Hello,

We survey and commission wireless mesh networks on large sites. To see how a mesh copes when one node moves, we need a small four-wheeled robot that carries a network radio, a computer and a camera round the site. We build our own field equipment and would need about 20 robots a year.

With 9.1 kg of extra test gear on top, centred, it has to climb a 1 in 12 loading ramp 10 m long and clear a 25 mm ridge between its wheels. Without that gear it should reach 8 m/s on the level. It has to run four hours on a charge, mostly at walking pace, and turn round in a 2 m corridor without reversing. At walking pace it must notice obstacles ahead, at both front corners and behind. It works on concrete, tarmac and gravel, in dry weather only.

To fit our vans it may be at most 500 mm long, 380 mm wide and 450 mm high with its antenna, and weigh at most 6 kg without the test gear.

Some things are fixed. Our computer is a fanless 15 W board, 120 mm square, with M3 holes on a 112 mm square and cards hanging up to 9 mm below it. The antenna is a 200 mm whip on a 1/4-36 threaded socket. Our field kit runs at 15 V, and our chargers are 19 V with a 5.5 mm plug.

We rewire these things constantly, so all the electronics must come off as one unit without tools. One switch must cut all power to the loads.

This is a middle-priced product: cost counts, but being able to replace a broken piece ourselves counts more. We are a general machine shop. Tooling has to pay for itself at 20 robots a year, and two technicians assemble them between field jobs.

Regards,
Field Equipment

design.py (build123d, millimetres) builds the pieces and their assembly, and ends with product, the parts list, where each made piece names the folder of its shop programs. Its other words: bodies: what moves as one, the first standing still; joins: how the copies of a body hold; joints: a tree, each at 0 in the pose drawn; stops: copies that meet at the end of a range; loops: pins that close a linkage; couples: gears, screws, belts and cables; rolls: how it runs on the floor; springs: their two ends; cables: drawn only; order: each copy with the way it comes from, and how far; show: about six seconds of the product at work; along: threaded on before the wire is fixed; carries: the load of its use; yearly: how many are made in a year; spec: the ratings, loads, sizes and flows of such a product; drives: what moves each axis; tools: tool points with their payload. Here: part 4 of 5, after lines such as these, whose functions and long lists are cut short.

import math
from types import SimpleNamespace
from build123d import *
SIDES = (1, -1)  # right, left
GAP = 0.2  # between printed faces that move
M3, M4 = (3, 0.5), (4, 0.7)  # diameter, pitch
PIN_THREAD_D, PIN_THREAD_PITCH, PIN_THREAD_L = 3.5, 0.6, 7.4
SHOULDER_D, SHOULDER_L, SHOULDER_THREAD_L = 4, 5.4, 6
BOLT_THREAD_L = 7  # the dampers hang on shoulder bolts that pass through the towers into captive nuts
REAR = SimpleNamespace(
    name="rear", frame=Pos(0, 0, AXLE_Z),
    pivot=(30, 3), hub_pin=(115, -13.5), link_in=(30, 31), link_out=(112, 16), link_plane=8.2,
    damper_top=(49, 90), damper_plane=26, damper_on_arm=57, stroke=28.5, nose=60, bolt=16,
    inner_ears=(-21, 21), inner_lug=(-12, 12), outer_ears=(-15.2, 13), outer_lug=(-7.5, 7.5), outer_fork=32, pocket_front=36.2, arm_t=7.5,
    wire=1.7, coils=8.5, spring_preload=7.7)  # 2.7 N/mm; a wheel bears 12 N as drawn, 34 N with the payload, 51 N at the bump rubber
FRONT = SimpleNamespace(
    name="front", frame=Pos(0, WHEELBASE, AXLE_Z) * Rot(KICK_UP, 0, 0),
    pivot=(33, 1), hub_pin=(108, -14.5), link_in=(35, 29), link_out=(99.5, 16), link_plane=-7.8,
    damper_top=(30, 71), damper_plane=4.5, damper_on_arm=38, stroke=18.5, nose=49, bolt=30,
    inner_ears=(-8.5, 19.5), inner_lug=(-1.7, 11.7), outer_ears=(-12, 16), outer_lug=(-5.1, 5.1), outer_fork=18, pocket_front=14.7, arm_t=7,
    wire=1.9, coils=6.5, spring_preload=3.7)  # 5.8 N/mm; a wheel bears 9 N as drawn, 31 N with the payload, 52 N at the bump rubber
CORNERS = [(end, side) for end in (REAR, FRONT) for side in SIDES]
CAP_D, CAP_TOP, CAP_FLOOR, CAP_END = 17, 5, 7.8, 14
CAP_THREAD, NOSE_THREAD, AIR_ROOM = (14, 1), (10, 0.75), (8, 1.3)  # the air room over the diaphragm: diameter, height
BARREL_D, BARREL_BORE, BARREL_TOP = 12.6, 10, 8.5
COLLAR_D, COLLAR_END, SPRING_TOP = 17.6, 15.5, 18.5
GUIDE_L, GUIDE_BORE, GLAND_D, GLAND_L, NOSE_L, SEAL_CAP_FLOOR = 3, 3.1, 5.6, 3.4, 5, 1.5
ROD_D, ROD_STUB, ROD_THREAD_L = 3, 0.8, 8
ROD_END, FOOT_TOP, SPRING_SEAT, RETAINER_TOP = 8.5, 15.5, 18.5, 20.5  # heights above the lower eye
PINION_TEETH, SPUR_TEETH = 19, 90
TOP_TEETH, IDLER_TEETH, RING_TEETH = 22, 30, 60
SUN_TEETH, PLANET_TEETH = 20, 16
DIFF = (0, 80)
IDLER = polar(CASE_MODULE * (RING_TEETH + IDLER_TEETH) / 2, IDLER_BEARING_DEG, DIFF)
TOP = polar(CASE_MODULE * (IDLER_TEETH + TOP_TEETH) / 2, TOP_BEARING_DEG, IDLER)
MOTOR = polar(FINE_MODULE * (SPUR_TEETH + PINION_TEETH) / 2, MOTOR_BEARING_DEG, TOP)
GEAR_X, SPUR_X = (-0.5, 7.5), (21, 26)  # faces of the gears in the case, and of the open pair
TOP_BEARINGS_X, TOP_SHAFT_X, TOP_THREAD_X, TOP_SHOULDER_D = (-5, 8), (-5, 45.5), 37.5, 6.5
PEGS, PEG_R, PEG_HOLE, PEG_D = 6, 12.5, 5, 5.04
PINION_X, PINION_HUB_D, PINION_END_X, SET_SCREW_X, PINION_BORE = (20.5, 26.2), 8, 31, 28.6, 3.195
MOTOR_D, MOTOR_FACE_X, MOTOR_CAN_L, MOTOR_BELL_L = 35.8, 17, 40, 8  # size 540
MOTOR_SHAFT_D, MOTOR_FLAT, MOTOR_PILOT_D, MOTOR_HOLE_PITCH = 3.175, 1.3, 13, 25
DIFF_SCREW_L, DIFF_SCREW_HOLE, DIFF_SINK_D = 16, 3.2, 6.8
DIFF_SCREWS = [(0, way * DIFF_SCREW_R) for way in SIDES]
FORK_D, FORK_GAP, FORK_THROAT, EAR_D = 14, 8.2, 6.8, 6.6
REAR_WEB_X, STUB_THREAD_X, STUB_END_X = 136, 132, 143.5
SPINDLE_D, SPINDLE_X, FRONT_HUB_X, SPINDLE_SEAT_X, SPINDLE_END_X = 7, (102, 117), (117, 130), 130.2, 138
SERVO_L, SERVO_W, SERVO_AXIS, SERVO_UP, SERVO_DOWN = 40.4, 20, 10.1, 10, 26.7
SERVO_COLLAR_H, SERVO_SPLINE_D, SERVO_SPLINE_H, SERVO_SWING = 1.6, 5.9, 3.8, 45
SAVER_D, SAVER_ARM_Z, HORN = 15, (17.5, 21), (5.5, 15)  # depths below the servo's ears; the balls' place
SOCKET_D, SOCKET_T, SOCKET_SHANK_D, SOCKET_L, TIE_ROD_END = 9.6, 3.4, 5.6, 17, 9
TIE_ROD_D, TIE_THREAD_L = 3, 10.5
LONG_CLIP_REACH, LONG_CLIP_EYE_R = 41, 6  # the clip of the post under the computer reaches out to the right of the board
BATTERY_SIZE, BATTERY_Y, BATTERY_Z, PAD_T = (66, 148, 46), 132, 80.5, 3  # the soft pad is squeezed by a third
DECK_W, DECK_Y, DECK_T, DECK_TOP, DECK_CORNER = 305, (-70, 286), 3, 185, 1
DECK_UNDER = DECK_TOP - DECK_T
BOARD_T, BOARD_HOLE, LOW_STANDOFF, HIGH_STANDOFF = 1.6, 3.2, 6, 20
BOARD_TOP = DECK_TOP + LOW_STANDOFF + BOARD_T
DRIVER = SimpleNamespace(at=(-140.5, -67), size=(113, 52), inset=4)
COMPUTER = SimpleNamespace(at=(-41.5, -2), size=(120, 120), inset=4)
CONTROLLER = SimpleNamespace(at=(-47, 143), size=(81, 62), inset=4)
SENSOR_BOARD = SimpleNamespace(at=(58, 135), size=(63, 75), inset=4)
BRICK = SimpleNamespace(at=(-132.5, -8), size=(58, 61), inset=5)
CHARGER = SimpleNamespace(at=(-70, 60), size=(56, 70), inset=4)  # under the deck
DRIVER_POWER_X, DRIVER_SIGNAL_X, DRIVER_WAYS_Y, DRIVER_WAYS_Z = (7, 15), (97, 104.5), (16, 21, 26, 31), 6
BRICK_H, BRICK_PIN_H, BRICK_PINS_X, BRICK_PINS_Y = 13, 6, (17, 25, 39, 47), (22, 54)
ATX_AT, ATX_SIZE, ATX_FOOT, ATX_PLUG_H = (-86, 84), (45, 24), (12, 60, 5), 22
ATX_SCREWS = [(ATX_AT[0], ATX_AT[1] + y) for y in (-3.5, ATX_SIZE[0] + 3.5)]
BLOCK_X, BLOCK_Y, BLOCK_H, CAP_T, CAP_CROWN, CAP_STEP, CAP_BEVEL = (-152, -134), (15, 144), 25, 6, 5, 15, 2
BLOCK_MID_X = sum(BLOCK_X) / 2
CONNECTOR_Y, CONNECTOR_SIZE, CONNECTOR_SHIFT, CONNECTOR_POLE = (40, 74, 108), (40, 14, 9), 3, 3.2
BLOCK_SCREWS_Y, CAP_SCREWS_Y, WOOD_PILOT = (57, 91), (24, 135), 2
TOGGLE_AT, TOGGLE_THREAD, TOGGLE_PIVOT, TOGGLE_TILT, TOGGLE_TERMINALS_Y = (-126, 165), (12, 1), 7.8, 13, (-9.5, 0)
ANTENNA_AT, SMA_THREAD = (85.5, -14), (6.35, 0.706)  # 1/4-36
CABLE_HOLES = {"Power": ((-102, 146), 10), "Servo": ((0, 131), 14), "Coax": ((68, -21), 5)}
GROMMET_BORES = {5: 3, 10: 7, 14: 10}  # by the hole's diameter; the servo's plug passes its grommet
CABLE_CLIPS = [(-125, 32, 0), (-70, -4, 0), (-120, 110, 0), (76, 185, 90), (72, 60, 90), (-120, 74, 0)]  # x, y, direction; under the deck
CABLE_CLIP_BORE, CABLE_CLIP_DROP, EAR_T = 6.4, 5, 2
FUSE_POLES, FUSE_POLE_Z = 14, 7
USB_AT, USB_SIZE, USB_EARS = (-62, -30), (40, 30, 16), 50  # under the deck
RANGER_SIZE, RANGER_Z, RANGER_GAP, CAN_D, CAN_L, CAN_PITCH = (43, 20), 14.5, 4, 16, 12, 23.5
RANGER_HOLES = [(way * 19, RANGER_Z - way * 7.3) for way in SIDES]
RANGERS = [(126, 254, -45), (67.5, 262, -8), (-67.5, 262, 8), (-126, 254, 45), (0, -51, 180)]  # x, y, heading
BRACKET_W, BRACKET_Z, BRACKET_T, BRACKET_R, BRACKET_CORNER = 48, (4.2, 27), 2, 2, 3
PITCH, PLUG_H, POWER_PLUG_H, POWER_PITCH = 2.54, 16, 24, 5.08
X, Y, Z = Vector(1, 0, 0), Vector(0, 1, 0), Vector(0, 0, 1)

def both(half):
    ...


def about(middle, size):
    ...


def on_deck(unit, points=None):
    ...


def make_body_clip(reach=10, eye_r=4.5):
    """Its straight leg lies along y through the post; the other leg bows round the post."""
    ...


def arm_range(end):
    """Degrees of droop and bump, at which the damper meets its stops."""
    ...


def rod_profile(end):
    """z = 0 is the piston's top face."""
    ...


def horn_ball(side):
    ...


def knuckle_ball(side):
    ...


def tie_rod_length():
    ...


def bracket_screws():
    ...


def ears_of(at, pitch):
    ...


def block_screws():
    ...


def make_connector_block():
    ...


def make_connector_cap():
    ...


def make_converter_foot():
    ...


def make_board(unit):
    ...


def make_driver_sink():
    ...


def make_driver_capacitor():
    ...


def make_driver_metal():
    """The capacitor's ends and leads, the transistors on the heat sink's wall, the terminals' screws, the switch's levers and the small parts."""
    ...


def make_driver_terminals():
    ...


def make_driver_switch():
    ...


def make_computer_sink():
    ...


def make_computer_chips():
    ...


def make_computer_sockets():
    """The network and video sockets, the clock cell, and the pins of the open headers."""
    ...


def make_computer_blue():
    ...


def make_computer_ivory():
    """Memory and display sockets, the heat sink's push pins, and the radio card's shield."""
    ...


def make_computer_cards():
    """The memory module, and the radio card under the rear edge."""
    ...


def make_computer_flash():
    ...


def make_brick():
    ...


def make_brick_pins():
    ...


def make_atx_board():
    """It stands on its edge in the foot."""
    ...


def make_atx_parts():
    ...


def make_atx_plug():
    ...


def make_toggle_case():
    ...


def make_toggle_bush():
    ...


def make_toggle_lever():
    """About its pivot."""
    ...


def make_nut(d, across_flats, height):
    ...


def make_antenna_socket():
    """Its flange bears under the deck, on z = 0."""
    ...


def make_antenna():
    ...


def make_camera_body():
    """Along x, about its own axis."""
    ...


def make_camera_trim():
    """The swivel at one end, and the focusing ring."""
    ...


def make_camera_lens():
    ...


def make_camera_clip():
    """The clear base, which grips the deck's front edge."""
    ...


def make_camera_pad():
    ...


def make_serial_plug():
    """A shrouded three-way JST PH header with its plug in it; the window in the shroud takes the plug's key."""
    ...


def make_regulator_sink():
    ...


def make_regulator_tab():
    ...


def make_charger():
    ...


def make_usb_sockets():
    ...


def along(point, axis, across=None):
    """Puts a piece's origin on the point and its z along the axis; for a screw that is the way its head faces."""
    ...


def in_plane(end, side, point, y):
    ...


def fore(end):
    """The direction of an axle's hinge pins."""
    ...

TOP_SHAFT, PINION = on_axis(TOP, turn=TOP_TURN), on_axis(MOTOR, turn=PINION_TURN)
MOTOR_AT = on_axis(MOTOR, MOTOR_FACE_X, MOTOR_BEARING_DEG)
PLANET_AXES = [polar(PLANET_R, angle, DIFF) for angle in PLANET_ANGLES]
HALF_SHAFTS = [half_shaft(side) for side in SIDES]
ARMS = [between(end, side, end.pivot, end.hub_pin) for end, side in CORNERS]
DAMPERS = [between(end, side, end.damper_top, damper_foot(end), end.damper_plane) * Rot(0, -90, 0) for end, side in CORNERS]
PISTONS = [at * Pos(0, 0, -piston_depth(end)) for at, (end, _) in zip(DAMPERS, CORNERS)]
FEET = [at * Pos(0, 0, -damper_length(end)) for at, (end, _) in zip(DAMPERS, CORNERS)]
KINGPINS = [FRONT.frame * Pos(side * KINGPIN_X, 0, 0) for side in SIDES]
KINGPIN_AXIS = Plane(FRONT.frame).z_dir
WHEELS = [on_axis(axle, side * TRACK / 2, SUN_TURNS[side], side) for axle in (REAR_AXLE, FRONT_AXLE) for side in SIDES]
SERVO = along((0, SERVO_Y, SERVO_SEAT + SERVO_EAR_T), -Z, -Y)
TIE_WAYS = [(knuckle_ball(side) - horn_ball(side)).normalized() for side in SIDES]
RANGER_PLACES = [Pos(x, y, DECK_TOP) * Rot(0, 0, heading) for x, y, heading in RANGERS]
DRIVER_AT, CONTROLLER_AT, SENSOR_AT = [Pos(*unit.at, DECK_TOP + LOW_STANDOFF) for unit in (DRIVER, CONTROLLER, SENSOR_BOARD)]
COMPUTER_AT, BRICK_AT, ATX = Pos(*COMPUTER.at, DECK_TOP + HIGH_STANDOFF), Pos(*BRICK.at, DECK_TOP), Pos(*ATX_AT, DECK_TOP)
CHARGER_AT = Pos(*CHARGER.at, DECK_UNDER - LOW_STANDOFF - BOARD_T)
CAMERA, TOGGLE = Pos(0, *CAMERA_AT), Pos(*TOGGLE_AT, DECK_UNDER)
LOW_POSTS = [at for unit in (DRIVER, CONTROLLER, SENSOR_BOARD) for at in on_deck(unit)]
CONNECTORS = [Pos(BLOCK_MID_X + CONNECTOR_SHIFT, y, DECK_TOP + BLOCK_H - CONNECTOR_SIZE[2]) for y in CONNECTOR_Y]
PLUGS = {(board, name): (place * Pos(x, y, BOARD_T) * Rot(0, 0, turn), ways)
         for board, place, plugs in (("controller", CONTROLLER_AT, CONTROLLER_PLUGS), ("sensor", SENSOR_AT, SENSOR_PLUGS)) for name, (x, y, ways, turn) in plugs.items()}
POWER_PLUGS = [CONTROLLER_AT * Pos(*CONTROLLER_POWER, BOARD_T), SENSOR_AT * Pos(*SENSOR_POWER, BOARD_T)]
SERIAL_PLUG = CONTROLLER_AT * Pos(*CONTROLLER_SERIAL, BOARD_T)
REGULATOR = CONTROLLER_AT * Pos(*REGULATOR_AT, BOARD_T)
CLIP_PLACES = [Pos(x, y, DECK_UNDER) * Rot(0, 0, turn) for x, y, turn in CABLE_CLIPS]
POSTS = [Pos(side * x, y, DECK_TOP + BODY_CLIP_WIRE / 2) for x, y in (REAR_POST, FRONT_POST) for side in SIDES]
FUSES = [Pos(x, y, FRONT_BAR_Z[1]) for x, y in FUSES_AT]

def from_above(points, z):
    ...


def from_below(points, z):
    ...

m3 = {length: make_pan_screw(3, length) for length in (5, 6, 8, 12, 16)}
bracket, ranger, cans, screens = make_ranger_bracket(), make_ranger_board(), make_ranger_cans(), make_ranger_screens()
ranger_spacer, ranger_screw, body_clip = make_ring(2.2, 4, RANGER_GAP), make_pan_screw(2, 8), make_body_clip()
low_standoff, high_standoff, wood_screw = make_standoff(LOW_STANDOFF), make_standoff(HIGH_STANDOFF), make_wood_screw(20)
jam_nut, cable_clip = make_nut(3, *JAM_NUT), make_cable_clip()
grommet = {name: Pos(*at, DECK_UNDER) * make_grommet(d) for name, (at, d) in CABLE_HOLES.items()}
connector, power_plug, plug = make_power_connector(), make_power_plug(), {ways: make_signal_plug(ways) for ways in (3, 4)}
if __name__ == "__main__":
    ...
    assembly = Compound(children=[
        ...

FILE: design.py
        POSTS[0] * along((0, 0, 0), -Z, Y) * make_body_clip(LONG_CLIP_REACH, LONG_CLIP_EYE_R),  # Long body clip-1
        *[at * Rot(0, 0, 180) * body_clip for at in POSTS[1:]],  # Body clip
        *[at * low_standoff for at in from_above(LOW_POSTS, DECK_TOP) + from_below(on_deck(CHARGER), DECK_UNDER)],  # Low standoff
        *[at * high_standoff for at in from_above(on_deck(COMPUTER), DECK_TOP)],  # High standoff
        *[at * m3[5] for at in from_above(LOW_POSTS, BOARD_TOP) + from_above(on_deck(COMPUTER), DECK_TOP + HIGH_STANDOFF + BOARD_T)],  # Board screw
        *[at * m3[5] for at in from_below(on_deck(CHARGER), CHARGER_AT.position.Z)],  # Charger screw
        *[at * bracket for at in RANGER_PLACES],  # Ranger bracket
        *[at * m3[5] for at in from_above(bracket_screws(), DECK_TOP + BRACKET_T)],  # Bracket screw
        *[at * ranger for at in RANGER_PLACES],  # Ranger board
        *[at * cans for at in RANGER_PLACES],  # Ranger transducers
        *[at * screens for at in RANGER_PLACES],  # Ranger screens
        *[at * along((x, 0, z), Y) * ranger_spacer for at in RANGER_PLACES for x, z in RANGER_HOLES],  # Ranger spacer
        *[at * along((x, RANGER_GAP + BOARD_T, z), Y) * ranger_screw for at in RANGER_PLACES for x, z in RANGER_HOLES],  # Ranger screw
        CAMERA * make_camera_body(),  # Camera body-1
        CAMERA * make_camera_trim(),  # Camera trim-1
        CAMERA * make_camera_lens(),  # Camera lens-1
        CAMERA * make_camera_clip(),  # Camera clip-1
        CAMERA * make_camera_pad(),  # Camera pad-1
        Pos(*ANTENNA_AT, DECK_UNDER) * make_antenna_socket(),  # Antenna socket-1
        Pos(*ANTENNA_AT, DECK_TOP) * make_nut(SMA_THREAD[0], 8, 2),  # Antenna nut-1
        Pos(*ANTENNA_AT, DECK_TOP + 2) * make_antenna(),  # Antenna-1
        DRIVER_AT * make_board(DRIVER),  # Motor driver board-1
        DRIVER_AT * make_driver_sink(),  # Motor driver heat sink-1
        DRIVER_AT * make_driver_capacitor(),  # Motor driver capacitor-1
        DRIVER_AT * make_driver_metal(),  # Motor driver transistors-1
        DRIVER_AT * make_driver_terminals(),  # Motor driver terminals-1
        DRIVER_AT * make_driver_switch(),  # Motor driver mode switch-1
        COMPUTER_AT * make_board(COMPUTER),  # Computer board-1
        COMPUTER_AT * make_computer_sink(),  # Computer heat sink-1
        COMPUTER_AT * make_computer_chips(),  # Computer chips-1
        COMPUTER_AT * make_computer_sockets(),  # Computer sockets-1
        COMPUTER_AT * make_computer_blue(),  # Computer video socket-1
        COMPUTER_AT * make_computer_ivory(),  # Computer connectors-1
        COMPUTER_AT * make_computer_cards(),  # Computer cards-1
        COMPUTER_AT * make_computer_flash(),  # Computer flash card-1
        BRICK_AT * make_brick(),  # Converter-1
        BRICK_AT * make_brick_pins(),  # Converter pins-1
        *[at * m3[16] for at in from_above(on_deck(BRICK), DECK_TOP + BRICK_H)],  # Converter screw
        ATX * make_converter_foot(),  # ATX foot-1
        *[at * m3[8] for at in from_above(ATX_SCREWS, DECK_TOP + ATX_FOOT[2])],  # ATX foot screw
        ATX * make_atx_board(),  # ATX board-1
        ATX * make_atx_parts(),  # ATX chokes-1
        ATX * make_atx_plug(),  # ATX plug-1
        CONTROLLER_AT * make_board(CONTROLLER),  # Controller board-1
        SENSOR_AT * make_board(SENSOR_BOARD),  # Sensor board-1
        *[at * plug[3] for at, ways in PLUGS.values() if ways == 3],  # Three-way plug
        *[at * plug[4] for at, ways in PLUGS.values() if ways == 4],  # Four-way plug
        SERIAL_PLUG * make_serial_plug(),  # Serial plug-1
        *[at * power_plug for at in POWER_PLUGS],  # Power plug
        REGULATOR * make_regulator_sink(),  # Regulator heat sink-1
        REGULATOR * make_regulator_tab(),  # Regulator-1
        Pos(0, 0, DECK_TOP) * make_connector_block(),  # Connector block-1
        Pos(0, 0, DECK_TOP + BLOCK_H) * make_connector_cap(),  # Connector cap-1
        *[at * connector for at in CONNECTORS],  # Power connector
        *[at * wood_screw for at in from_below(block_screws(), DECK_UNDER)],  # Block screw
        *[Pos(BLOCK_MID_X, y, DECK_TOP + BLOCK_H + CAP_T) * wood_screw for y in CAP_SCREWS_Y],  # Cap screw
        TOGGLE * make_toggle_case(),  # Main switch case-1
        TOGGLE * make_toggle_bush(),  # Main switch bush-1
        TOGGLE * Pos(0, 0, TOGGLE_PIVOT) * Rot(TOGGLE_TILT, 0, 0) * make_toggle_lever(),  # Main switch lever-1
        Pos(*TOGGLE_AT, DECK_TOP) * make_nut(TOGGLE_THREAD[0], 14, 2.5),  # Switch nut-1
        grommet["Power"],  # Power grommet-1
        grommet["Servo"],  # Servo grommet-1
        grommet["Coax"],  # Coax grommet-1
        *[at * cable_clip for at in CLIP_PLACES],  # Cable clip
        CHARGER_AT * make_charger(),  # Charger board-1
        Pos(*USB_AT, DECK_UNDER) * make_usb_sockets(),  # USB sockets-1
        *[at * m3[5] for at in from_below(ears_of(USB_AT, USB_EARS), DECK_UNDER - EAR_T)],  # Ear screw
    ])


# ---------------------------------------------------------------- The product

BLACK, GREY, IVORY, BLACKENED = "black plastic", "#6c6a68 plastic", "#e4dfcc plastic", "blackened steel"
NYLON, ACETAL, SHAFT_STEEL, ALLOY = "PA12", "acetal (POM)", "alloy steel 42CrMo4", "aluminium 6061-T6"
TUBE_SPRING = ("spring steel", "#1b2550 paint")


def thread(male, d, pitch, start, stop):
    return {"male": male, "d": d, "pitch": pitch, "from": list(start), "to": list(stop)}


def axial(male, size, start, stop):
    return thread(male, *size, (0, 0, start), (0, 0, stop))


def made(name, material, finish, *threads):
    return {name: {"folder": name.lower().replace(" ", "_"), "material": material, "finish": finish, **({"threads": list(threads)} if threads else {})}}


def standard(size, *names):
    return {name: {"bought": size} for name in names}


def unit(sold_as, *parts):
    """A bought unit; each part is name, material, finish, grams and its threads."""
    return {name: {"bought": sold_as, "material": material, "finish": finish, "grams": grams, **({"threads": list(threads)} if threads else {})}
            for name, material, finish, grams, *threads in parts}


def screw_pins(length, grams, *names):
    return unit(f"hinge screw pin 3 x {length}, M3.5 forming thread, cross recess", *[(name, "steel", "zinc steel", grams, axial(True, (PIN_THREAD_D, -PIN_THREAD_PITCH), 0, -PIN_THREAD_L)) for name in names])


def spring_pins(length, *names):
    return unit(f"coiled spring pin ISO 8750 2 x {length}", *[(name, "spring steel", BLACKENED, round(0.016 * length, 2)) for name in names])


PIECES = {
    **made("Tub", NYLON, "#3a3a3a plastic"), **made("Bulkhead", NYLON, GREY), **made("Skid plate", NYLON, BLACK),
    **made("Rear tower", NYLON, BLACK), **made("Front tower", NYLON, BLACK), **made("Rear deck mount", NYLON, BLACK), **made("Front deck mount", NYLON, BLACK),
    **made("Battery strap", NYLON, BLACK), **made("Battery pad", "foam", "black foam"),
    **made("Right gearbox half", NYLON, GREY), **made("Left gearbox half", NYLON, GREY),
    **made("Pinion", SHAFT_STEEL, BLACKENED, thread(False, *M3, (MOTOR_SHAFT_D / 2, 0, SET_SCREW_X), (PINION_HUB_D / 2, 0, SET_SCREW_X))),
    **made("Top shaft", SHAFT_STEEL, BLACKENED, axial(True, M4, TOP_THREAD_X, TOP_SHAFT_X[1])),
    **made("Slipper plate", ALLOY, "aluminium"), **made("Friction peg", "phenolic laminate", "#6b4423 plastic"), **made("Spur gear", ACETAL, BLACK),
    **made("Pressure plate", SHAFT_STEEL, BLACKENED), **made("Bearing spacer", SHAFT_STEEL, BLACKENED),
    **made("Slipper spring", "spring steel", "steel"), **made("Idler gear", SHAFT_STEEL, "steel"),
    **made("Differential gear", SHAFT_STEEL, "steel", *[thread(False, *M3, (*at, GEAR_X[0]), (*at, GEAR_X[1])) for at in DIFF_SCREWS]),
    **made("Differential case", ACETAL, BLACK), **made("Differential cover", ACETAL, BLACK), **made("Sun gear", SHAFT_STEEL, "steel"), **made("Planet gear", SHAFT_STEEL, "steel"),
    **made("Yoke", NYLON, BLACK), **made("Shaft sleeve", NYLON, BLACK), **made("Spline shaft", NYLON, BLACK), **made("Drive hex", ALLOY, "aluminium"),
    **made("Cross block", SHAFT_STEEL, BLACKENED), **made("Trunnion", SHAFT_STEEL, BLACKENED),
    **made("Stub axle", SHAFT_STEEL, BLACKENED, axial(True, M4, STUB_THREAD_X + 1.3, STUB_END_X)),
    **made("Front axle", SHAFT_STEEL, BLACKENED, axial(True, M4, SPINDLE_SEAT_X + 1.3, SPINDLE_END_X)),
    **made("Rear arm", NYLON, BLACK), **made("Front arm", NYLON, BLACK), **made("Rear camber link", NYLON, "#454442 plastic"), **made("Front camber link", NYLON, "#454442 plastic"),
    **made("Hub carrier", NYLON, BLACK), **made("Caster block", NYLON, BLACK), **made("Right knuckle", NYLON, BLACK), **made("Left knuckle", NYLON, BLACK),

    **{name: piece for end in (REAR, FRONT) for name, piece in {
        **made(f"{end.name.title()} damper body", ACETAL, "#4a4947 plastic", axial(True, CAP_THREAD, -CAP_END + 1.3, -BARREL_TOP),
               axial(True, NOSE_THREAD, -end.nose, NOSE_L - 1.3 - end.nose)),
        **made(f"{end.name.title()} damper rod", "stainless steel 303", "steel", axial(True, M3, rod_profile(end)[0][1], rod_profile(end)[0][1] + ROD_THREAD_L)),
        **made(f"{end.name.title()} spring", *TUBE_SPRING)}.items()},
    **made("Damper cap", ACETAL, BLACK, axial(False, CAP_THREAD, -CAP_END, -CAP_FLOOR - 1.5)),
    **made("Seal cap", ACETAL, BLACK, axial(False, NOSE_THREAD, 1.3, NOSE_L - GAP)),
    **made("Piston", ACETAL, "white plastic"), **made("Preload spacer", NYLON, BLACK), **made("Spring retainer", NYLON, BLACK),
    **made("Damper eye", ACETAL, BLACK, axial(False, M3, ROD_END, FOOT_TOP)),
    **made("Rear wheel", NYLON, "#2c2c2e plastic"), **made("Front wheel", NYLON, "#2c2c2e plastic"), **made("Tyre", "rubber NR", "black rubber"), **made("Tyre foam", "foam", "grey foam"),
    **made("Tie rod", "stainless steel 303", "steel", *[axial(True, M3, way * tie_rod_length() / 2, way * (tie_rod_length() / 2 - TIE_THREAD_L)) for way in SIDES]),
    **made("Deck", "aluminium 5052-H32", "aluminium"), **made("Ranger bracket", "aluminium 5052-H32", "black anodised"), **made("ATX foot", NYLON, BLACK),
    **made("Connector block", "pine", "pine"), **made("Connector cap", "pine", "pine"),
    **made("Controller board", "FR4", "#b0702a plastic"), **made("Sensor board", "FR4", "#b0702a plastic"),

    # Machine screws that go into metal are set with medium thread-locker.
    **standard("TAPPING 2.9x9.5", "Skid screw", "Strap screw", "Servo screw", "Fuse holder screw"),
    **standard("TAPPING 2.9x13", "Rear mount screw", "Gearbox screw", "Front tower screw", "Front mount screw", "Nose screw", "Stay screw"),
    **standard("TAPPING 2.9x16", "Rear tower screw", "Cheek screw", "Knuckle ball screw"),
    **standard("TAPPING 2.9x19", "Short case screw"), **standard("TAPPING 2.9x25", "Long case screw"),
    **standard("ISO7045 M2x8", "Ranger screw"), **standard("ISO7045 M3x5", "Board screw", "Charger screw", "Bracket screw", "Ear screw"),
    **standard("ISO7045 M3x6", "Motor screw"), **standard("ISO7045 M3x8", "Saver screw", "ATX foot screw"), **standard("ISO7045 M3x12", "Saver ball screw"),
    **standard("ISO7045 M3x16", "Converter screw"), **standard(f"ISO10642 M3x{DIFF_SCREW_L}", "Differential screw"), **standard("ISO4026 M3x3", "Pinion set screw"),
    **standard("WOOD 3x20", "Block screw", "Cap screw"), **standard("ISO10511 M4", "Wheel nut", "Slipper nut"), **standard("ISO7089 M4", "Slipper washer"),
    **standard("ISO10511 M3", "Damper nut"), **standard("ISO2338 2x10", "Slipper pin", "Hex pin"), **standard("ISO2338 3x6", "Case dowel"),
    **spring_pins(12, "Yoke pin"), **spring_pins(14, "Cross pin"), **standard("ISO2338 5x18", "Idler pin"), **standard("ISO4035 M3", "Jam nut"),
    **standard("DIN6799 2.3", "Piston clip"), **standard("ORING 3x1.5", "Rod seal"),
    **screw_pins(22, 1.7, "Damper pin"), **screw_pins(24, 1.8, "Kingpin"), **screw_pins(28, 2.1, "Arm pin"), **screw_pins(42, 2.9, "Long arm pin"),
    **unit("shoulder screw 4 x 5.4 with ST2.9 thread, cross recess", ("Shoulder screw", "steel", "zinc steel", 1.3, axial(True, (2.9, -1.1), -SHOULDER_L, -SHOULDER_L - SHOULDER_THREAD_L))),
    **unit("shim ring 5 x 8 x 0.5, steel", ("Axle shim", "steel", "steel", 0.1)), **unit("large washer ISO7093 M4, 12 x 1, zinc steel", ("Wheel washer", "steel", "zinc steel", 0.8)),
    **{name: piece for end in (REAR, FRONT) for name, piece in unit(f"shoulder screw 4 x {end.bolt}, M3, 12.9", (
        f"{end.name.title()} damper bolt", "steel", BLACKENED, round(1.2 + 0.1 * end.bolt, 1), axial(True, M3, -end.bolt, -end.bolt - BOLT_THREAD_L))).items()},
    **unit("damper bump rubber 8 x 3 for a 3 mm rod, NBR", ("Bump rubber", "rubber NBR", "black rubber", 0.15)),
    **unit("ball bearing MR115-ZZ 5 x 11 x 4", ("Bearing inner ring", "bearing steel", "steel", 0.5), ("Bearing outer ring", "bearing steel", "steel", 1)),
    **unit("ball bearing 6700-ZZ 10 x 15 x 4", ("Differential bearing inner ring", "bearing steel", "steel", 0.8), ("Differential bearing outer ring", "bearing steel", "steel", 1.1)),
    **unit("damper diaphragm, cup 10 x 9, silicone", ("Diaphragm", "silicone", "black rubber", 0.3)),
    **unit("body clip, spring wire 1.2, for a 6 mm post", ("Body clip", "spring steel", BLACKENED, 0.4)),
    **unit("long body clip 60, spring wire 1.2, for a 6 mm post", ("Long body clip", "spring steel", BLACKENED, 1.1)),
    **unit("brushed DC motor 540, rebuildable, 15 V, 21000 rpm, 0.2 N m stall",
           ("Motor can", "steel", "#c9bb5a paint", 139, *[thread(False, *M3, (0, y, 0), (0, y, -4)) for y in about(0, MOTOR_HOLE_PITCH)]),
           ("Motor end bell", "copper", "copper", 27), ("Motor brush gear", "steel", "tinned", 1), ("Motor shaft", "steel", "steel", 3)),
    **unit("hobby servo standard 60 g, digital, 180 deg, 6 V, 2 N m", ("Servo case", "pa6, glass-filled", BLACK, 58.6), ("Servo case screws", "steel", "zinc steel", 0.2),
           ("Servo output", "brass", "brass", 1.2, axial(False, M3, SERVO_UP + SERVO_COLLAR_H + SERVO_SPLINE_H, SERVO_UP + SERVO_COLLAR_H + SERVO_SPLINE_H - 6))),
    **unit("servo saver, 25 teeth, C-spring, aluminium", ("Servo saver", "aluminium", "black anodised", 5, *[thread(False, *M3, (-HORN[1], y, SAVER_ARM_Z[1]), (-HORN[1], y, SAVER_ARM_Z[0])) for y in both(HORN[0])])),
    **unit("ball link M3 with 7 mm pivot ball", ("Link ball", "steel", BLACKENED, 1), ("Link socket", "pa6", BLACK, 0.4, thread(False, *M3, (SOCKET_L, 0, 0), (TIE_ROD_END - 1, 0, 0)))),
    **unit("lithium polymer battery pack 4S 15 V 11 Ah with a balancing and protection board that reads its thermistor", ("Battery", "lithium polymer", "#23262e plastic", 1050)),
    **unit("male-female hexagon standoff M3 x 6 + 3, brass", ("Low standoff", "brass", "nickel plated", 1.2, axial(True, M3, 0, -DECK_T), axial(False, M3, LOW_STANDOFF, LOW_STANDOFF - 4.2))),
    **unit("male-female hexagon standoff M3 x 20 + 3, brass", ("High standoff", "brass", "nickel plated", 4.3, axial(True, M3, 0, -DECK_T), axial(False, M3, HIGH_STANDOFF, HIGH_STANDOFF - 4.2))),
    **unit("round spacer M2 x 4, nylon", ("Ranger spacer", "pa6", BLACK, 0.05)),
    **unit("ultrasonic ranger SRF08 5 V 15 mA, I2C, with keyed 5-way plug", ("Ranger board", "FR4", "#9c1c16 plastic", 6), ("Ranger transducers", "aluminium", "aluminium", 5), ("Ranger screens", "steel", "#55524a paint", 0.5)),
    **unit("USB webcam 5 V 1 W with clip", ("Camera body", "ABS", "white plastic", 40), ("Camera trim", "ABS", "chrome", 10), ("Camera lens", "glass", BLACK, 1),
           ("Camera clip", "PC", "clear", 50), ("Camera pad", "rubber", "#9aa0a0 plastic", 4)),
    **unit("RP-SMA bulkhead socket on a coaxial lead", ("Antenna socket", "brass", "brass", 3, axial(True, SMA_THREAD, 0.5, 11))),
    **unit("panel nut 1/4-36", ("Antenna nut", "brass", "brass", 0.4, axial(False, SMA_THREAD, 0, 2))),
    **unit("whip antenna 2.4 GHz 5.5 dBi, RP-SMA", ("Antenna", "TPE", BLACK, 24, axial(False, SMA_THREAD, 0, 7))),
    **unit("H-bridge motor driver MD03 24 V 20 A, I2C", ("Motor driver board", "FR4", "#17713f plastic", 22), ("Motor driver heat sink", "aluminium", "black anodised", 70),
           ("Motor driver capacitor", "aluminium", BLACK, 18), ("Motor driver transistors", "copper", "tinned", 9), ("Motor driver terminals", "pa6", "#3f9160 plastic", 10),
           ("Motor driver mode switch", "pa6", "#1c46a0 plastic", 1)),
    **unit("Nano-ITX computer 1 GHz 15 W with memory, 802.11b/g card and flash card", ("Computer board", "FR4", "#16243f plastic", 85), ("Computer heat sink", "aluminium", "aluminium", 110),
           ("Computer chips", "epoxy", BLACK, 55), ("Computer sockets", "steel", "nickel plated", 18), ("Computer video socket", "PBT", "#1c46a0 plastic", 5),
           ("Computer connectors", "pa6", "#efeae2 plastic", 16), ("Computer cards", "FR4", "#1f4426 plastic", 18), ("Computer flash card", "PC", "#c92a1a plastic", 11)),
    **unit("half-brick DC converter 9-18 V to 12 V 75 W", ("Converter", "epoxy", BLACK, 95), ("Converter pins", "brass", "brass", 1)),
    **unit("plug-in ATX converter 12 V 60 W with 20-way lead", ("ATX board", "FR4", BLACK, 14), ("ATX chokes", "ferrite", "#9a9a98 paint", 10), ("ATX plug", "pa6", IVORY, 12)),
    **unit("keyed header and plug KK 2.54 mm, 3 ways, 4 A", ("Three-way plug", "pa6", BLACK, 0.8)), **unit("keyed header and plug KK 2.54 mm, 4 ways, 4 A", ("Four-way plug", "pa6", BLACK, 1)),
    **unit("keyed header and plug JST PH 2 mm, 3 ways, 2 A", ("Serial plug", "pa6", BLACK, 0.3)),
    **unit("keyed power header and plug 5.08 mm, 4 ways, 5 A, twin crimp contacts", ("Power plug", "pa6", IVORY, 5)),
    **unit("step-down regulator LM2596T-ADJ 6 V 3 A on its heat sink", ("Regulator heat sink", "aluminium", "black anodised", 7), ("Regulator", "copper", "tinned", 1)),
    **unit("keyed two-pole battery plug and socket, 20 A", ("Power connector", "pa6", "#e9e6e2 plastic", 5)),
    **unit("toggle switch M12, on-off, SPST, 20 A 24 V", ("Main switch case", "thermoset plastic", BLACK, 11), ("Main switch bush", "brass", "nickel plated", 10, axial(True, TOGGLE_THREAD, 0.5, 12)),
           ("Main switch lever", "brass", "chrome", 5)),
    **unit("panel nut M12 x 1", ("Switch nut", "brass", "nickel plated", 1.2, axial(False, TOGGLE_THREAD, 0, 2.5))),
    **unit("4S charger board 16.8 V 3 A, with a 5.5 mm jack for a 19 V adapter", ("Charger board", "FR4", "#17713f plastic", 45)),
    **{name: piece for use, (_, d) in CABLE_HOLES.items() for name, piece in
       unit(f"rubber grommet {d} x {GROMMET_BORES[d]} for 3 mm sheet", (f"{use} grommet", "rubber", "black rubber", round(0.04 * d, 1))).items()},
    **unit("self-adhesive cable clip 6 mm, nylon", ("Cable clip", "pa6", BLACK, 0.5)),
    **unit("blade fuse 20 A in its holder", ("Fuse holder", "pa6", BLACK, 10)), **unit("blade fuse 5 A in its holder", ("Charging fuse holder", "pa6", BLACK, 10)),
    **unit("bank of four USB sockets on header leads", ("USB sockets", "ABS", BLACK, 25)),
}

# ---------------------------------------------------------------- What moves


def xyz(point):
    return [round(v, 5) + 0 for v in (point.position if isinstance(point, Location) else Vector(point))]


def copies(name, *numbers):
    return [f"{name}-{number}" for number in numbers]


def each(number, *names):
    return [f"{name}-{number}" for name in names]


def parts_of(name):
    """The pieces that are sold together with this one."""
    return [other for other, piece in PIECES.items() if piece.get("bought") == PIECES[name]["bought"]]


BODIES, JOINTS, LOOPS, STOPS, SPRINGS, JOINS = {"frame": []}, [], [], [], [], []


def body(name, on, kind, at, axis, members, **more):
    """A body and the joint of the same name that it moves on."""
    BODIES[name] = members
    JOINTS.append({"name": name, "type": kind, "on": on, "moves": name, "at": xyz(at), "axis": xyz(axis), **more})


def loop(one, other, at, axis, **more):
    LOOPS.append({"between": [one, other], "at": xyz(at), "axis": xyz(axis), **more})


def join(how, holder, *held):
    JOINS.extend([copy, holder, how] for copy in held)


def gears(follows, drive, teeth, driving_teeth, *pair):
    return {"follows": follows, "drive": drive, "ratio": -driving_teeth / teeth, "between": list(pair)}


HANDS = ("right", "left")
RIDE_HEIGHT = {f"{hand} {end.name} arm": 0 for end in (REAR, FRONT) for hand in HANDS}
body("differential", "frame", "hinge", (0, *DIFF), X,
     [*each(1, "Differential case", "Differential cover", "Differential gear"), *copies("Differential screw", 1, 2), *copies("Differential bearing inner ring", 1, 2)], after=RIDE_HEIGHT)
body("idler", "frame", "hinge", (0, *IDLER), X, ["Idler gear-1", *copies("Bearing outer ring", 3, 4)])
PEG_COPIES = copies("Friction peg", *range(1, PEGS + 1))
body("top shaft", "frame", "hinge", (0, *TOP), X, [*copies("Bearing inner ring", 1, 2), *PEG_COPIES, *each(
    1, "Top shaft", "Slipper pin", "Slipper plate", "Spur gear", "Pressure plate", "Slipper spring", "Slipper washer", "Slipper nut")])
body("rotor", "frame", "hinge", (0, *MOTOR), X, each(1, "Motor shaft", "Pinion", "Pinion set screw"))
for n, centre in enumerate(PLANET_AXES, 1):
    body(f"planet {n}", "differential", "hinge", (0, *centre), X, copies("Planet gear", n))
body("steering", "frame", "hinge", SERVO, Z, [*each(1, "Servo output", "Servo saver", "Saver screw"), *copies("Link ball", 1, 3), *copies("Saver ball screw", 1, 2)],
     range=list(both(SERVO_SWING)), after=RIDE_HEIGHT)
body("main switch", "frame", "hinge", TOGGLE * Pos(0, 0, TOGGLE_PIVOT), -X, ["Main switch lever-1"], range=[0, 2 * TOGGLE_TILT],
     holds_by=each(1, "Main switch lever", "Main switch bush"))
COUPLES = [
    gears("idler", "differential", IDLER_TEETH, RING_TEETH, "Idler gear-1", "Differential gear-1"),
    gears("top shaft", "idler", TOP_TEETH, IDLER_TEETH, "Top shaft-1", "Idler gear-1"),
    gears("rotor", "top shaft", PINION_TEETH, SPUR_TEETH, "Pinion-1", "Spur gear-1"),
    *[gears(f"planet {n}", "right sun", PLANET_TEETH, SUN_TEETH, f"Planet gear-{n}", "Sun gear-1") for n in (1, 3)],
    *[gears(f"planet {n + 1}", f"planet {n}", PLANET_TEETH, PLANET_TEETH, *copies("Planet gear", n + 1, n)) for n in (1, 3)],
    gears("left sun", "planet 2", SUN_TEETH, PLANET_TEETH, "Sun gear-2", "Planet gear-2")]
join("press", "Left gearbox half-1", "Bearing outer ring-1", "Differential bearing outer ring-2")
join("press", "Right gearbox half-1", "Bearing outer ring-2", "Differential bearing outer ring-1", "Idler pin-1", *copies("Case dowel", 1, 2))
join("press", "Idler gear-1", *copies("Bearing outer ring", 3, 4))
join("press", "Differential case-1", "Differential bearing inner ring-1")
join("press", "Differential cover-1", "Differential bearing inner ring-2")
join("press", "Spur gear-1", *PEG_COPIES)

for n, (end, side) in enumerate(CORNERS, 1):
    k, hand, axle = 1 + (side < 0), HANDS[side < 0], end.name.title()
    corner, pins, damper = f"{hand} {end.name}", fore(end), Plane(DAMPERS[n - 1]).z_dir
    arm, hub, link, tube, rod, wheel = [f"{corner} {part}" for part in ("arm", "hub", "link", "damper", "rod", "wheel")]
    bearings, rim = (2 * n + 3, 2 * n + 4), f"{axle} wheel-{k}"
    body(arm, "frame", "hinge", in_plane(end, side, end.pivot, 0), -side * pins,
         [f"{axle} arm-{k}", f"Long arm pin-{k}" if end is REAR else f"Arm pin-{n + 2}", *each(n, "Arm pin", "Damper pin")], range=arm_range(end), lifted=True)
    body(hub, arm, "hinge", in_plane(end, side, end.hub_pin, 0), pins, [f"Shoulder screw-{n + 4}", *(
        [f"Hub carrier-{k}", *copies("Bearing outer ring", *bearings)] if end is REAR else each(k, "Caster block", "Kingpin"))])
    body(link, "frame", "hinge", in_plane(end, side, end.link_in, end.link_plane), pins, [f"{axle} camber link-{k}"])
    loop(link, hub, in_plane(end, side, end.link_out, end.link_plane), pins)
    body(tube, "frame", "hinge", DAMPERS[n - 1], pins, [f"{axle} damper body-{k}", *each(n, "Damper cap", "Diaphragm", "Preload spacer", "Seal cap"), *copies("Rod seal", n, n + 4)])
    body(rod, tube, "slide", PISTONS[n - 1], damper, [f"{axle} damper rod-{k}", *each(n, "Piston", "Spring retainer", "Bump rubber", "Damper eye"), *copies("Piston clip", n, n + 4)])
    loop(rod, arm, FEET[n - 1], pins)
    STOPS += [{"joint": arm, "at": arm_range(end)[0], "between": [f"Piston clip-{n}", f"{axle} damper body-{k}"]},
              {"joint": arm, "at": arm_range(end)[1], "between": each(n, "Bump rubber", "Seal cap")}]
    SPRINGS.append({"copy": f"{axle} spring-{k}", "from": [rod, xyz(FEET[n - 1] * Pos(0, 0, SPRING_SEAT))], "to": [tube, xyz(DAMPERS[n - 1] * Pos(0, 0, -SPRING_TOP))]})
    join("glue", rim, f"Tyre-{n}")
    join("press", f"{axle} damper rod-{k}", f"Bump rubber-{n}")
    tyre_set, nut_set = [rim, *each(n, "Tyre", "Tyre foam")], each(n, "Bearing spacer", "Axle shim", "Wheel washer", "Wheel nut")
    if end is REAR:
        shaft, (inner, outer) = HALF_SHAFTS[k - 1], (2 * k - 1, 2 * k)
        body(wheel, hub, "hinge", WHEELS[n - 1], X, [*tyre_set, *nut_set, *copies("Bearing inner ring", *bearings), *each(outer, "Yoke", "Yoke pin"),
                                                     *each(k, "Stub axle", "Hex pin", "Drive hex")])
        body(f"{hand} sun", "differential", "hinge", (0, *DIFF), X, [f"Sun gear-{k}", *each(inner, "Yoke", "Yoke pin")], after=RIDE_HEIGHT)
        body(f"{hand} inner cross", f"{hand} sun", "hinge", shaft.inner, shaft.trunnion, each(inner, "Cross block", "Trunnion", "Cross pin"))
        body(f"{hand} spline", f"{hand} inner cross", "hinge", shaft.inner, shaft.pin, copies("Spline shaft", k))
        body(f"{hand} sleeve", f"{hand} spline", "slide", shaft.outer, shaft.way, copies("Shaft sleeve", k))
        body(f"{hand} outer cross", f"{hand} sleeve", "hinge", shaft.outer, shaft.pin, each(outer, "Cross block", "Trunnion", "Cross pin"))
        for ear in both(FORK_GAP / 2 + 1.3):
            loop(f"{hand} outer cross", wheel, shaft.outer + ear * shaft.trunnion, shaft.trunnion)
        join("press", f"Hub carrier-{k}", *copies("Bearing outer ring", *bearings))
        join("press", f"Sun gear-{k}", f"Yoke pin-{inner}")
        join("press", f"Stub axle-{k}", f"Yoke pin-{outer}")
        for joint in (inner, outer):
            join("press", f"Cross block-{joint}", f"Cross pin-{joint}")
    else:
        knuckle, tie_rod_body = f"{hand} knuckle", f"{hand} tie rod"
        body(knuckle, hub, "hinge", KINGPINS[k - 1], KINGPIN_AXIS,
             [f"{hand.title()} knuckle-1", f"Link ball-{2 * k}", *each(k, "Front axle", "Knuckle ball screw"), *copies("Bearing inner ring", *bearings), *nut_set])
        body(wheel, knuckle, "hinge", WHEELS[n - 1], X, [*tyre_set, *copies("Bearing outer ring", *bearings)])
        body(tie_rod_body, "steering", "ball", horn_ball(side), TIE_WAYS[k - 1], [f"Tie rod-{k}", *copies("Link socket", 2 * k - 1, 2 * k), *copies("Jam nut", 2 * k - 1, 2 * k)])
        loop(tie_rod_body, knuckle, knuckle_ball(side), KINGPIN_AXIS, type="ball")
        join("press", rim, *copies("Bearing outer ring", *bearings))

PLUG_COPIES = {key: f"{name}-way plug-{n}" for name, ways in (("Three", 3), ("Four", 4))
               for n, key in enumerate([key for key, (_, count) in PLUGS.items() if count == ways], 1)}
join("glue", "Tub-1", "Battery pad-1")
join("glue", "ATX foot-1", "ATX board-1")
join("clamp", "Deck-1", "Camera clip-1")
GROMMETS, CLIPS = [f"{use} grommet-1" for use in CABLE_HOLES], copies("Cable clip", *range(1, len(CABLE_CLIPS) + 1))
join("snap", "Deck-1", *GROMMETS)
join("glue", "Deck-1", *CLIPS)
join("solder", "Computer board-1", *each(1, "Computer chips", "Computer connectors", "Computer sockets", "Computer video socket"))
join("snap", "Computer chips-1", "Computer cards-1")
join("press", "Computer chips-1", "Computer flash card-1")
join("glue", "Computer chips-1", "Computer heat sink-1")
join("clamp", "Rear deck mount-1", "Long body clip-1", "Body clip-1")
join("clamp", "Front deck mount-1", *copies("Body clip", 2, 3))
join("solder", "Controller board-1", "Power plug-1", "Serial plug-1", "Regulator-1", *[copy for (board, _), copy in PLUG_COPIES.items() if board == "controller"])
join("solder", "Sensor board-1", "Power plug-2", *[copy for (board, _), copy in PLUG_COPIES.items() if board == "sensor"])
PIECES["Body clip"]["flexible"] = PIECES["Long body clip"]["flexible"] = True


# ---------------------------------------------------------------- Order of assembly

def put(names, way=None, travel=30):
    names = [names] if isinstance(names, str) else list(names)
    return {"put": names, **({"from": xyz(Vector(way).normalized()), "travel": travel} if way else {})}


def put_along(names, *moves):
    """The moves lead from its place outward."""
    return {"put": [names] if isinstance(names, str) else list(names), "path": [xyz(move) for move in moves]}


def all_of(name, count):
    return copies(name, *range(1, count + 1))


def group(name, *steps):
    return {"group": name, "steps": list(steps)}


def bearing(number, way, name="Bearing"):
    return put(each(number, f"{name} inner ring", f"{name} outer ring"), way, 25)


def whole(name, way=None, travel=30, number=1):
    return put(each(number, *parts_of(name)), way, travel)


def gearbox_steps():
    differential = group(
        "differential", put("Differential gear-1"), put("Differential case-1", -X), put("Sun gear-1", -X, 40), put(copies("Planet gear", 1, 3), -X), put(copies("Planet gear", 2, 4), -X),
        put("Sun gear-2", -X), put("Differential cover-1", -X), put(all_of("Differential screw", 2), -X),
        bearing(1, X, "Differential bearing"), bearing(2, -X, "Differential bearing"))
    idler = group("idler", put("Idler gear-1"), bearing(3, -X), bearing(4, X))
    spur = group("spur", put("Spur gear-1"), put(PEG_COPIES, X, 10))
    return [differential, idler, spur, *[inner_shaft(k) for k in (1, 2)], group(
        "gearbox", put("Right gearbox half-1"), bearing(2, -X), put(["Idler pin-1", *all_of("Case dowel", 2)], -X), put("Top shaft-1", -X, 60), put("@idler", -X), put("@differential", -X, 45),
        bearing(1, -X), put("Left gearbox half-1", -X, 40), put(all_of("Short case screw", 2), -X), put(all_of("Long case screw", 5), -X),
        whole("Motor can", -X, 60), put(all_of("Motor screw", 2), X),
        *[step for k, side in enumerate(SIDES, 1) for step in (put(f"@inner shaft {k}", side * X), put(f"Yoke pin-{2 * k - 1}", HALF_SHAFTS[k - 1].trunnion))],
        put("Pinion-1", X), put("Pinion set screw-1", Plane(PINION).x_dir, 10),
        put("Slipper pin-1", Plane(TOP_SHAFT).x_dir, 10), put("Slipper plate-1", X, 40), put("@spur", X, 40), put("Pressure plate-1", X),
        *[put(f"Slipper {part}-1", X) for part in ("spring", "washer", "nut")])]


def universal_joint(number, shaft, half, way):
    """A yoke, its cross and one half of the telescope, which lies that way."""
    return [put(f"Yoke-{number}"), put(f"Cross block-{number}", way, 15), put(f"Trunnion-{number}", shaft.trunnion, 20), put(half, way, 20), put(f"Cross pin-{number}", shaft.pin, 20)]


def inner_shaft(k):
    shaft = HALF_SHAFTS[k - 1]
    return group(f"inner shaft {k}", *universal_joint(2 * k - 1, shaft, f"Spline shaft-{k}", shaft.way))


def below(n):
    """Square to a lower arm, downward."""
    return -CORNERS[n - 1][1] * Plane(ARMS[n - 1]).z_dir


def rear_corner(k):
    shaft, out = HALF_SHAFTS[k - 1], SIDES[k - 1] * X
    return [group(f"carrier {k}", put(f"Hub carrier-{k}"), bearing(2 * k + 3, -out), put(f"Bearing spacer-{k}", out), bearing(2 * k + 4, out)),
            group(f"rear hub {k}", *universal_joint(2 * k, shaft, f"Shaft sleeve-{k}", -shaft.way), put(f"Stub axle-{k}", out), put(f"Yoke pin-{2 * k}", shaft.trunnion, 20),
                  put(f"@carrier {k}", out, 40), put(f"Axle shim-{k}", out), put(f"Hex pin-{k}", shaft.trunnion, 20), put(f"Drive hex-{k}", out)),
            put(f"@rear hub {k}", shaft.way, 50), put(f"Shoulder screw-{k + 4}", Y), *damper_steps(k),
            put(f"Rear arm-{k}", below(k)), put(f"Long arm pin-{k}", -Y, 50), put(f"Arm pin-{k}", -Y), put(f"Damper pin-{k}", Y)]


def front_corner(k):
    n, out, ahead, knuckle = k + 2, SIDES[k - 1] * X, fore(FRONT), f"{HANDS[k - 1].title()} knuckle-1"
    return [group(f"knuckle {k}", put(knuckle), put(f"Front axle-{k}", out, 20)),
            group(f"front hub {k}", put(f"Caster block-{k}"), put(f"@knuckle {k}", out, 20), put(f"Kingpin-{k}", KINGPIN_AXIS)),
            *damper_steps(n), put(f"Front arm-{k}", below(n)), put(f"Arm pin-{n + 2}", ahead), put(f"Damper pin-{n}", ahead),
            put(f"@front hub {k}", out), put(f"Arm pin-{n}", ahead),
            put(f"Front camber link-{k}", KINGPIN_AXIS + out, 20), put(f"Shoulder screw-{n}", ahead), put(f"Shoulder screw-{n + 4}", -ahead),
            group(f"tie rod {k}", put(f"Tie rod-{k}"), put(f"Jam nut-{2 * k - 1}", -TIE_WAYS[k - 1], 15), put(f"Jam nut-{2 * k}", TIE_WAYS[k - 1], 15),
                  whole("Link ball", -TIE_WAYS[k - 1], 15, 2 * k - 1), whole("Link ball", TIE_WAYS[k - 1], 15, 2 * k)),
            put(f"@tie rod {k}", -Z), put(f"Saver ball screw-{k}", -Z), put(f"Knuckle ball screw-{k}", -KINGPIN_AXIS)]


def damper_steps(n):
    (end, side), axes = CORNERS[n - 1], Plane(DAMPERS[n - 1])
    k, axle, up, ahead = 1 + (side < 0), end.name.title(), axes.z_dir, fore(end)
    return [group(f"piston {n}", put(f"{axle} damper rod-{k}"), put(f"Piston clip-{n}", -axes.x_dir, 8), put(f"Piston-{n}", up, 10), put(f"Piston clip-{n + 4}", -axes.x_dir, 8)),
            group(f"damper {n}", put(f"{axle} damper body-{k}"), put(f"@piston {n}", up, 100), put(f"Rod seal-{n}", -up, 60), put(f"Rod seal-{n + 4}", -up, 60),
                  put(f"Seal cap-{n}", -up, 60), put(f"Diaphragm-{n}", up, 10), put(f"Damper cap-{n}", up, 15), put(f"Preload spacer-{n}", -up, 90),
                  put(f"{axle} spring-{k}", -up, 90), put(f"Bump rubber-{n}", -up, 20), put(f"Spring retainer-{n}", -up, 20), put(f"Damper eye-{n}", -up, 15)),
            put(f"@damper {n}", ahead, 40), put(f"Damper nut-{n}", -ahead, 10), put(f"{axle} damper bolt-{k}", ahead, 45)]


def wheel_steps(n):
    end, side = CORNERS[n - 1]
    out, rim = side * X, f"{end.name.title()} wheel-{1 + (side < 0)}"
    races = [bearing(2 * n + 3, -out), put(f"Bearing spacer-{n}", out), bearing(2 * n + 4, out)] if end is FRONT else []
    shim = [put(f"Axle shim-{n}", out, 40)] if end is FRONT else []
    return [group(f"wheel {n}", put(rim), *races, put(f"Tyre foam-{n}", out, 70), put(f"Tyre-{n}", out, 75)),
            put(f"@wheel {n}", out, 60), *shim, put(f"Wheel washer-{n}", out, 40), put(f"Wheel nut-{n}", out, 40)]


def ranger_steps(n):
    ahead = Plane(RANGER_PLACES[n - 1]).y_dir
    return [group(f"ranger {n}", put(f"Ranger bracket-{n}"), put(copies("Ranger spacer", 2 * n - 1, 2 * n), ahead), whole("Ranger board", ahead, 30, n),
                  put(copies("Ranger screw", 2 * n - 1, 2 * n), ahead))]


def deck_steps():
    on_board = lambda board: [copy for (name, _), copy in PLUG_COPIES.items() if name == board]
    rangers, lever = range(1, len(RANGERS) + 1), Z.rotate(Axis.X, TOGGLE_TILT)
    return [*[step for n in rangers for step in ranger_steps(n)],
            group("controller", put("Controller board-1"), put([*on_board("controller"), "Power plug-1", "Serial plug-1"], Z), whole("Regulator", Z)),
            group("sensor board", put("Sensor board-1"), put([*on_board("sensor"), "Power plug-2"], Z)),
            group("deck", put("Deck-1"), put(GROMMETS, Z, 10), put(CLIPS, -Z), put(all_of("Low standoff", 12), Z), put(copies("Low standoff", 13, 14, 15, 16), -Z), put(all_of("High standoff", 4), Z),
                  put("Charger board-1", -Z), put(all_of("Charger screw", 4), -Z), put("USB sockets-1", -Z), put(all_of("Ear screw", 2), -Z),
                  put_along(each(1, *parts_of("Main switch case")), -13 * Z, -18 * lever), put_along("Switch nut-1", 10.5 * Z, 20 * lever),
                  put("Antenna socket-1", -Z), put("Antenna nut-1", Z),
                  whole("Converter", Z), put(all_of("Converter screw", 4), Z), put("ATX foot-1", Z), put(all_of("ATX foot screw", 2), Z), whole("ATX board", Z),
                  put("Connector block-1", Z), put(all_of("Block screw", 2), -Z), put(all_of("Power connector", 3), Z), put("Connector cap-1", Z), put(all_of("Cap screw", 2), Z),
                  whole("Motor driver board", Z), whole("Computer board", Z, 40), put("@controller", Z), put("@sensor board", Z), put(all_of("Board screw", 16), Z),
                  *[put(f"@ranger {n}", Z, 40) for n in rangers], put(all_of("Bracket screw", len(RANGERS)), Z), whole("Camera body", Y, 45)),
            put("@deck", Z, 40), put(all_of("Body clip", 3), -Y, 15), put("Long body clip-1", X, 15), put("Antenna-1", Z)]


AHEAD = fore(FRONT)
ORDER = [
    put("Tub-1"), put("Rear tower-1", -Y), put(all_of("Rear tower screw", 4), -Y), put(all_of("Rear camber link", 2), -Y), put(all_of("Shoulder screw", 2), -Y),
    *gearbox_steps(), put("@gearbox", -Y, 60), put(all_of("Gearbox screw", 2), Y, 15),
    group("nose", put("Bulkhead-1"), whole("Servo case", Z, 45), put(all_of("Servo screw", 4), Z), put("Servo saver-1", -Z), put("Saver screw-1", -Z),
          put("Front tower-1", KINGPIN_AXIS, 60), put(all_of("Front tower screw", 4), -AHEAD), put("Front deck mount-1", -AHEAD), put(all_of("Front mount screw", 2), AHEAD)),
    put("@nose", Y, 90), put(all_of("Nose screw", 2), -Z), put(all_of("Cheek screw", 2), Z),
    *[step for k in (1, 2) for step in (*rear_corner(k), *front_corner(k))], put("Skid plate-1", -Z), put(all_of("Skid screw", 6), -Z),
    put("Rear deck mount-1", Z), put(all_of("Rear mount screw", 2), -Y), put(all_of("Stay screw", 4), Z),
    put(each(1, "Fuse holder", "Charging fuse holder"), Z), put(all_of("Fuse holder screw", 4), Z),
    *[step for n in (1, 2, 3, 4) for step in wheel_steps(n)],
    put("Battery pad-1", Z, 40), put("Battery-1", Z, 120), put(all_of("Battery strap", 2), Z), put(all_of("Strap screw", 4), Z), *deck_steps()]


# ---------------------------------------------------------------- Wiring

RED, BLUE, WHITE, YELLOW, ORANGE, DARK, PALE, PURPLE, GREEN, SLATE = [f"{colour} plastic" for colour in (
    "#a81a1a", "#24407e", "#e6e2d8", "#d8a81c", "#d8601a", "#141414", "#bdb6a0", "#45287a", "#2c7a34", "#8c8c88")]
POWER_WIRE, SUPPLY_WIRE, SIGNAL_WIRE, USB_WIRE = 2.6, 1.8, 1.3, 3.8  # outside diameters: 2.5, 0.75 and 0.14 mm2, and a screened lead


def wire(colour, d, start, leaves, via, stop, enters):
    """leaves and enters both point away from their terminals."""
    points = [Vector(at) for at in (start, *via, stop)]
    ways = [leaves, *[(c - b).normalized() + (b - a).normalized() for a, b, c in zip(points, points[1:], points[2:])], -enters]
    return {"d": d, "finish": colour, "through": [["frame", xyz(at), xyz(way.normalized())] for at, way in zip(points, ways)]}


def terminal(at, leaves, row, poles=None):
    """A row of poles: its middle, the way that wires leave it, the step from pole to pole and, if one stays empty, the wired poles."""
    return SimpleNamespace(at=at.position if isinstance(at, Location) else Vector(at), leaves=leaves, row=row, poles=poles)


def lead(colours, d, start, stop, *via, across=None):
    """Wires side by side between two rows of poles."""
    wires = []
    for k, colour in enumerate(colours):
        pole = k - (len(colours) - 1) / 2
        shares = [(i + 1) / (len(via) + 1) for i in range(len(via))]
        beside = [(across or (start.row * (1 - share) + stop.row * share)).normalized() * pole * 1.1 * d for share in shares]
        first, last = [end.at + end.row * (end.poles[k] if end.poles else pole) for end in (start, stop)]
        wires.append(wire(colour, d, first, start.leaves, [Vector(at) + off for at, off in zip(via, beside)], last, stop.leaves))
    return wires


def board_plug(board, name):
    place = PLUGS[board, name][0]
    return terminal(place * Pos(0, 0, PLUG_H), Z, PITCH * Plane(place).x_dir)


def block_pole(number, way):
    """The poles of a connector in the block: way is 1 inboard, -1 outboard."""
    return terminal(CONNECTORS[number - 1] * Pos(way * (CONNECTOR_SIZE[0] / 2 - 2), 0, CONNECTOR_SIZE[2] / 2), way * X, 2 * CONNECTOR_POLE * Y)


def driver_ways(first, last, side):
    mouth = DRIVER_POWER_X[0] + 2 if side < 0 else DRIVER_SIGNAL_X[1] - 2
    return terminal(DRIVER_AT * Pos(mouth, (DRIVER_WAYS_Y[first] + DRIVER_WAYS_Y[last]) / 2, DRIVER_WAYS_Z), side * X, side * (DRIVER_WAYS_Y[1] - DRIVER_WAYS_Y[0]) * Y)


def brick_pin(column, row):
    return (BRICK_AT * Pos(BRICK_PINS_X[column], BRICK_PINS_Y[row], BRICK_H + BRICK_PIN_H)).position


def atx_ways(y, x=0):
    return terminal(ATX * Pos(x, y, 1.5 + ATX_SIZE[1] + ATX_PLUG_H), Z, 4.2 * Y)


def pole_of(row, way):
    return row.at + way * row.row / 2


def through_deck(use, dx, dy, way=-1):
    """Two points, above and below a grommet; way is -1 going down."""
    (x, y), _ = CABLE_HOLES[use]
    return [(x + dx, y + dy, DECK_TOP - DECK_T / 2 - way * rise) for rise in (6, -6)]


def through_clip(number, way, beside=0):
    """Two points, before and behind a clip; way is 1 along its direction."""
    return [(CLIP_PLACES[number - 1] * Pos(way * x, beside, -CABLE_CLIP_DROP)).position for x in both(8)]

def power_wiring():
    switch_out, switch_in = [(TOGGLE * Pos(0, y, -28)).position for y in TOGGLE_TERMINALS_Y]
    inlet, fed, charging, to_charger, motor = block_pole(3, -1), block_pole(3, 1), block_pole(2, -1), block_pole(2, 1), block_pole(1, -1)
    brushes = [(MOTOR_AT * Pos(0, way * 14, -MOTOR_CAN_L - MOTOR_BELL_L - 6)).position for way in SIDES]
    pack = lambda x: Vector(x, BATTERY_Y + BATTERY_SIZE[1] / 2 - 20, BATTERY_Z + BATTERY_SIZE[2])
    main_out, main_in, charge_in, charge_out = [(at * Pos(x, -3, FUSE_POLE_Z)).position for at in FUSES for x in about(0, FUSE_POLES)]
    round_edge = lambda clip, y, way, beside: [*through_clip(clip, -1, beside * way), (-162, y + 2 * way, 176), (-173, y + 3 * way, 194)]
    charger = terminal(CHARGER_AT * Pos(28, 62, -5), Y, 3 * X)
    return [
        # both of the battery's leads are fused at the pack; they and the motor's plug into the block from outside, so that the deck lifts off
        wire(RED, POWER_WIRE, pack(main_in.X), Z, [(main_in.X, 190, 140)], main_in, -Y),
        wire(RED, POWER_WIRE, main_out, -Y, [(-36, 192, 147), (-62, 168, 158), (-88, 124, 164), *round_edge(3, 108, 1, 1.4)], pole_of(inlet, 1), -X),
        wire(DARK, POWER_WIRE, pack(-25), Z, [(-33, 183, 142), (-60, 165, 156), (-86, 121, 163), *round_edge(3, 108, -1, 1.4)], pole_of(inlet, -1), -X),
        wire(RED, SUPPLY_WIRE, pack(charge_in.X), Z, [(charge_in.X, 190, 140)], charge_in, -Y),
        wire(RED, SUPPLY_WIRE, charge_out, -Y, [(29, 188, 144), (10, 168, 141), (-40, 142, 146), (-90, 86, 166), *round_edge(6, 74, 1, 1)], pole_of(charging, 1), -X),
        wire(DARK, SUPPLY_WIRE, pack(23), Z, [(21, 178, 139), (10, 165.5, 140), (-39, 140, 146), (-89, 84, 166), *round_edge(6, 74, -1, 1)], pole_of(charging, -1), -X),
        *[wire(colour, SUPPLY_WIRE, pole_of(to_charger, way), X, [(-106, 78 + 3 * way, 208), (-98 - way, 104, 212), (-99, 134 + 2 * way, 210 + 2 * way), *through_deck("Power", 0, 2.3 * way),
                                                                 (-90, 149 + 2 * way, 166), (-56, 146 + 2 * way, 167)], pole_of(charger, way), Y) for colour, way in zip((RED, DARK), SIDES)],
        *[wire(colour, POWER_WIRE, pole_of(motor, way), -X, [(-173, 39 + 3 * way, 194), (-162, 35 + 2 * way, 176), *through_clip(1, 1, 1.4 * way), *through_clip(2, 1, 1.4 * way),
                                                            (-32, -8 + 1.5 * way, 172), (-25 + 1.6 * way, -26, 150), turn], brush, 2 * Z - X)
          for colour, way, brush, turn in zip((DARK, RED), SIDES, brushes, ((-42, -42, 104), (-38, -48, 120)))],
        # from the block through the main switch; each wire is soldered round an input post of the converter and runs on to the motor driver
        wire(RED, POWER_WIRE, pole_of(fed, 1), X, [(-107, 117, 206), (-102, 134, 201), *through_deck("Power", 1.5, 0), (-102, 154, 150), (-116, 164, 140)], switch_in, -Z),
        wire(RED, POWER_WIRE, switch_out, -Z, [(-118, 152, 141), (-106, 147, 152), *through_deck("Power", -1.5, 0, 1), (-107, 138, 216), (-104, 112, 226), (-101, 84, 218), (-102, 56, 203),
                                               (-102.5, 30, 202), (-112, 23, 202)], brick_pin(0, 0) - 3 * Z, Y),
        wire(DARK, POWER_WIRE, pole_of(fed, -1), X, [(-107, 101, 201), (-99, 84, 198), (-98.8, 56, 202), (-98.5, 30, 202), (-89, 23, 202)], brick_pin(3, 0) - 3 * Z, Y),
        *lead((DARK, RED), POWER_WIRE, block_pole(1, 1), driver_ways(2, 3, -1), (-108, 36, 222), (-126, 20, 240), (-156, -4, 228), (-151, -32, 206), across=Y + Z),
        wire(RED, POWER_WIRE, pole_of(driver_ways(0, 1, -1), 1), -X, [(-156, -46, 207), (-164, -30, 226), (-145, -10, 241), (-120, 6, 235)], brick_pin(0, 0), Z),
        wire(DARK, POWER_WIRE, pole_of(driver_ways(0, 1, -1), -1), -X, [(-153, -52, 208), (-157, -36, 236), (-126, -12, 256), (-94, 6, 242)], brick_pin(3, 0), Z),
        *[wire(colour, SUPPLY_WIRE, brick_pin(column, 1), Z, [(x, 52, 220), (-88 + column, 68, 215)], (ATX * Pos(0, 0, z)).position, -Y) for colour, column, x, z in ((RED, 0, -108, 12), (DARK, 3, -85, 18))],
        # the converter's links: enable and case at its input, both sense pins at its output
        *[wire(BLUE, SIGNAL_WIRE, brick_pin(a, row), Z, [(brick_pin(a, row) + brick_pin(a + 1, row)) / 2 + Vector(0, -4, 16)], brick_pin(a + 1, row), Z) for a in (0, 2) for row in (0, 1)]]
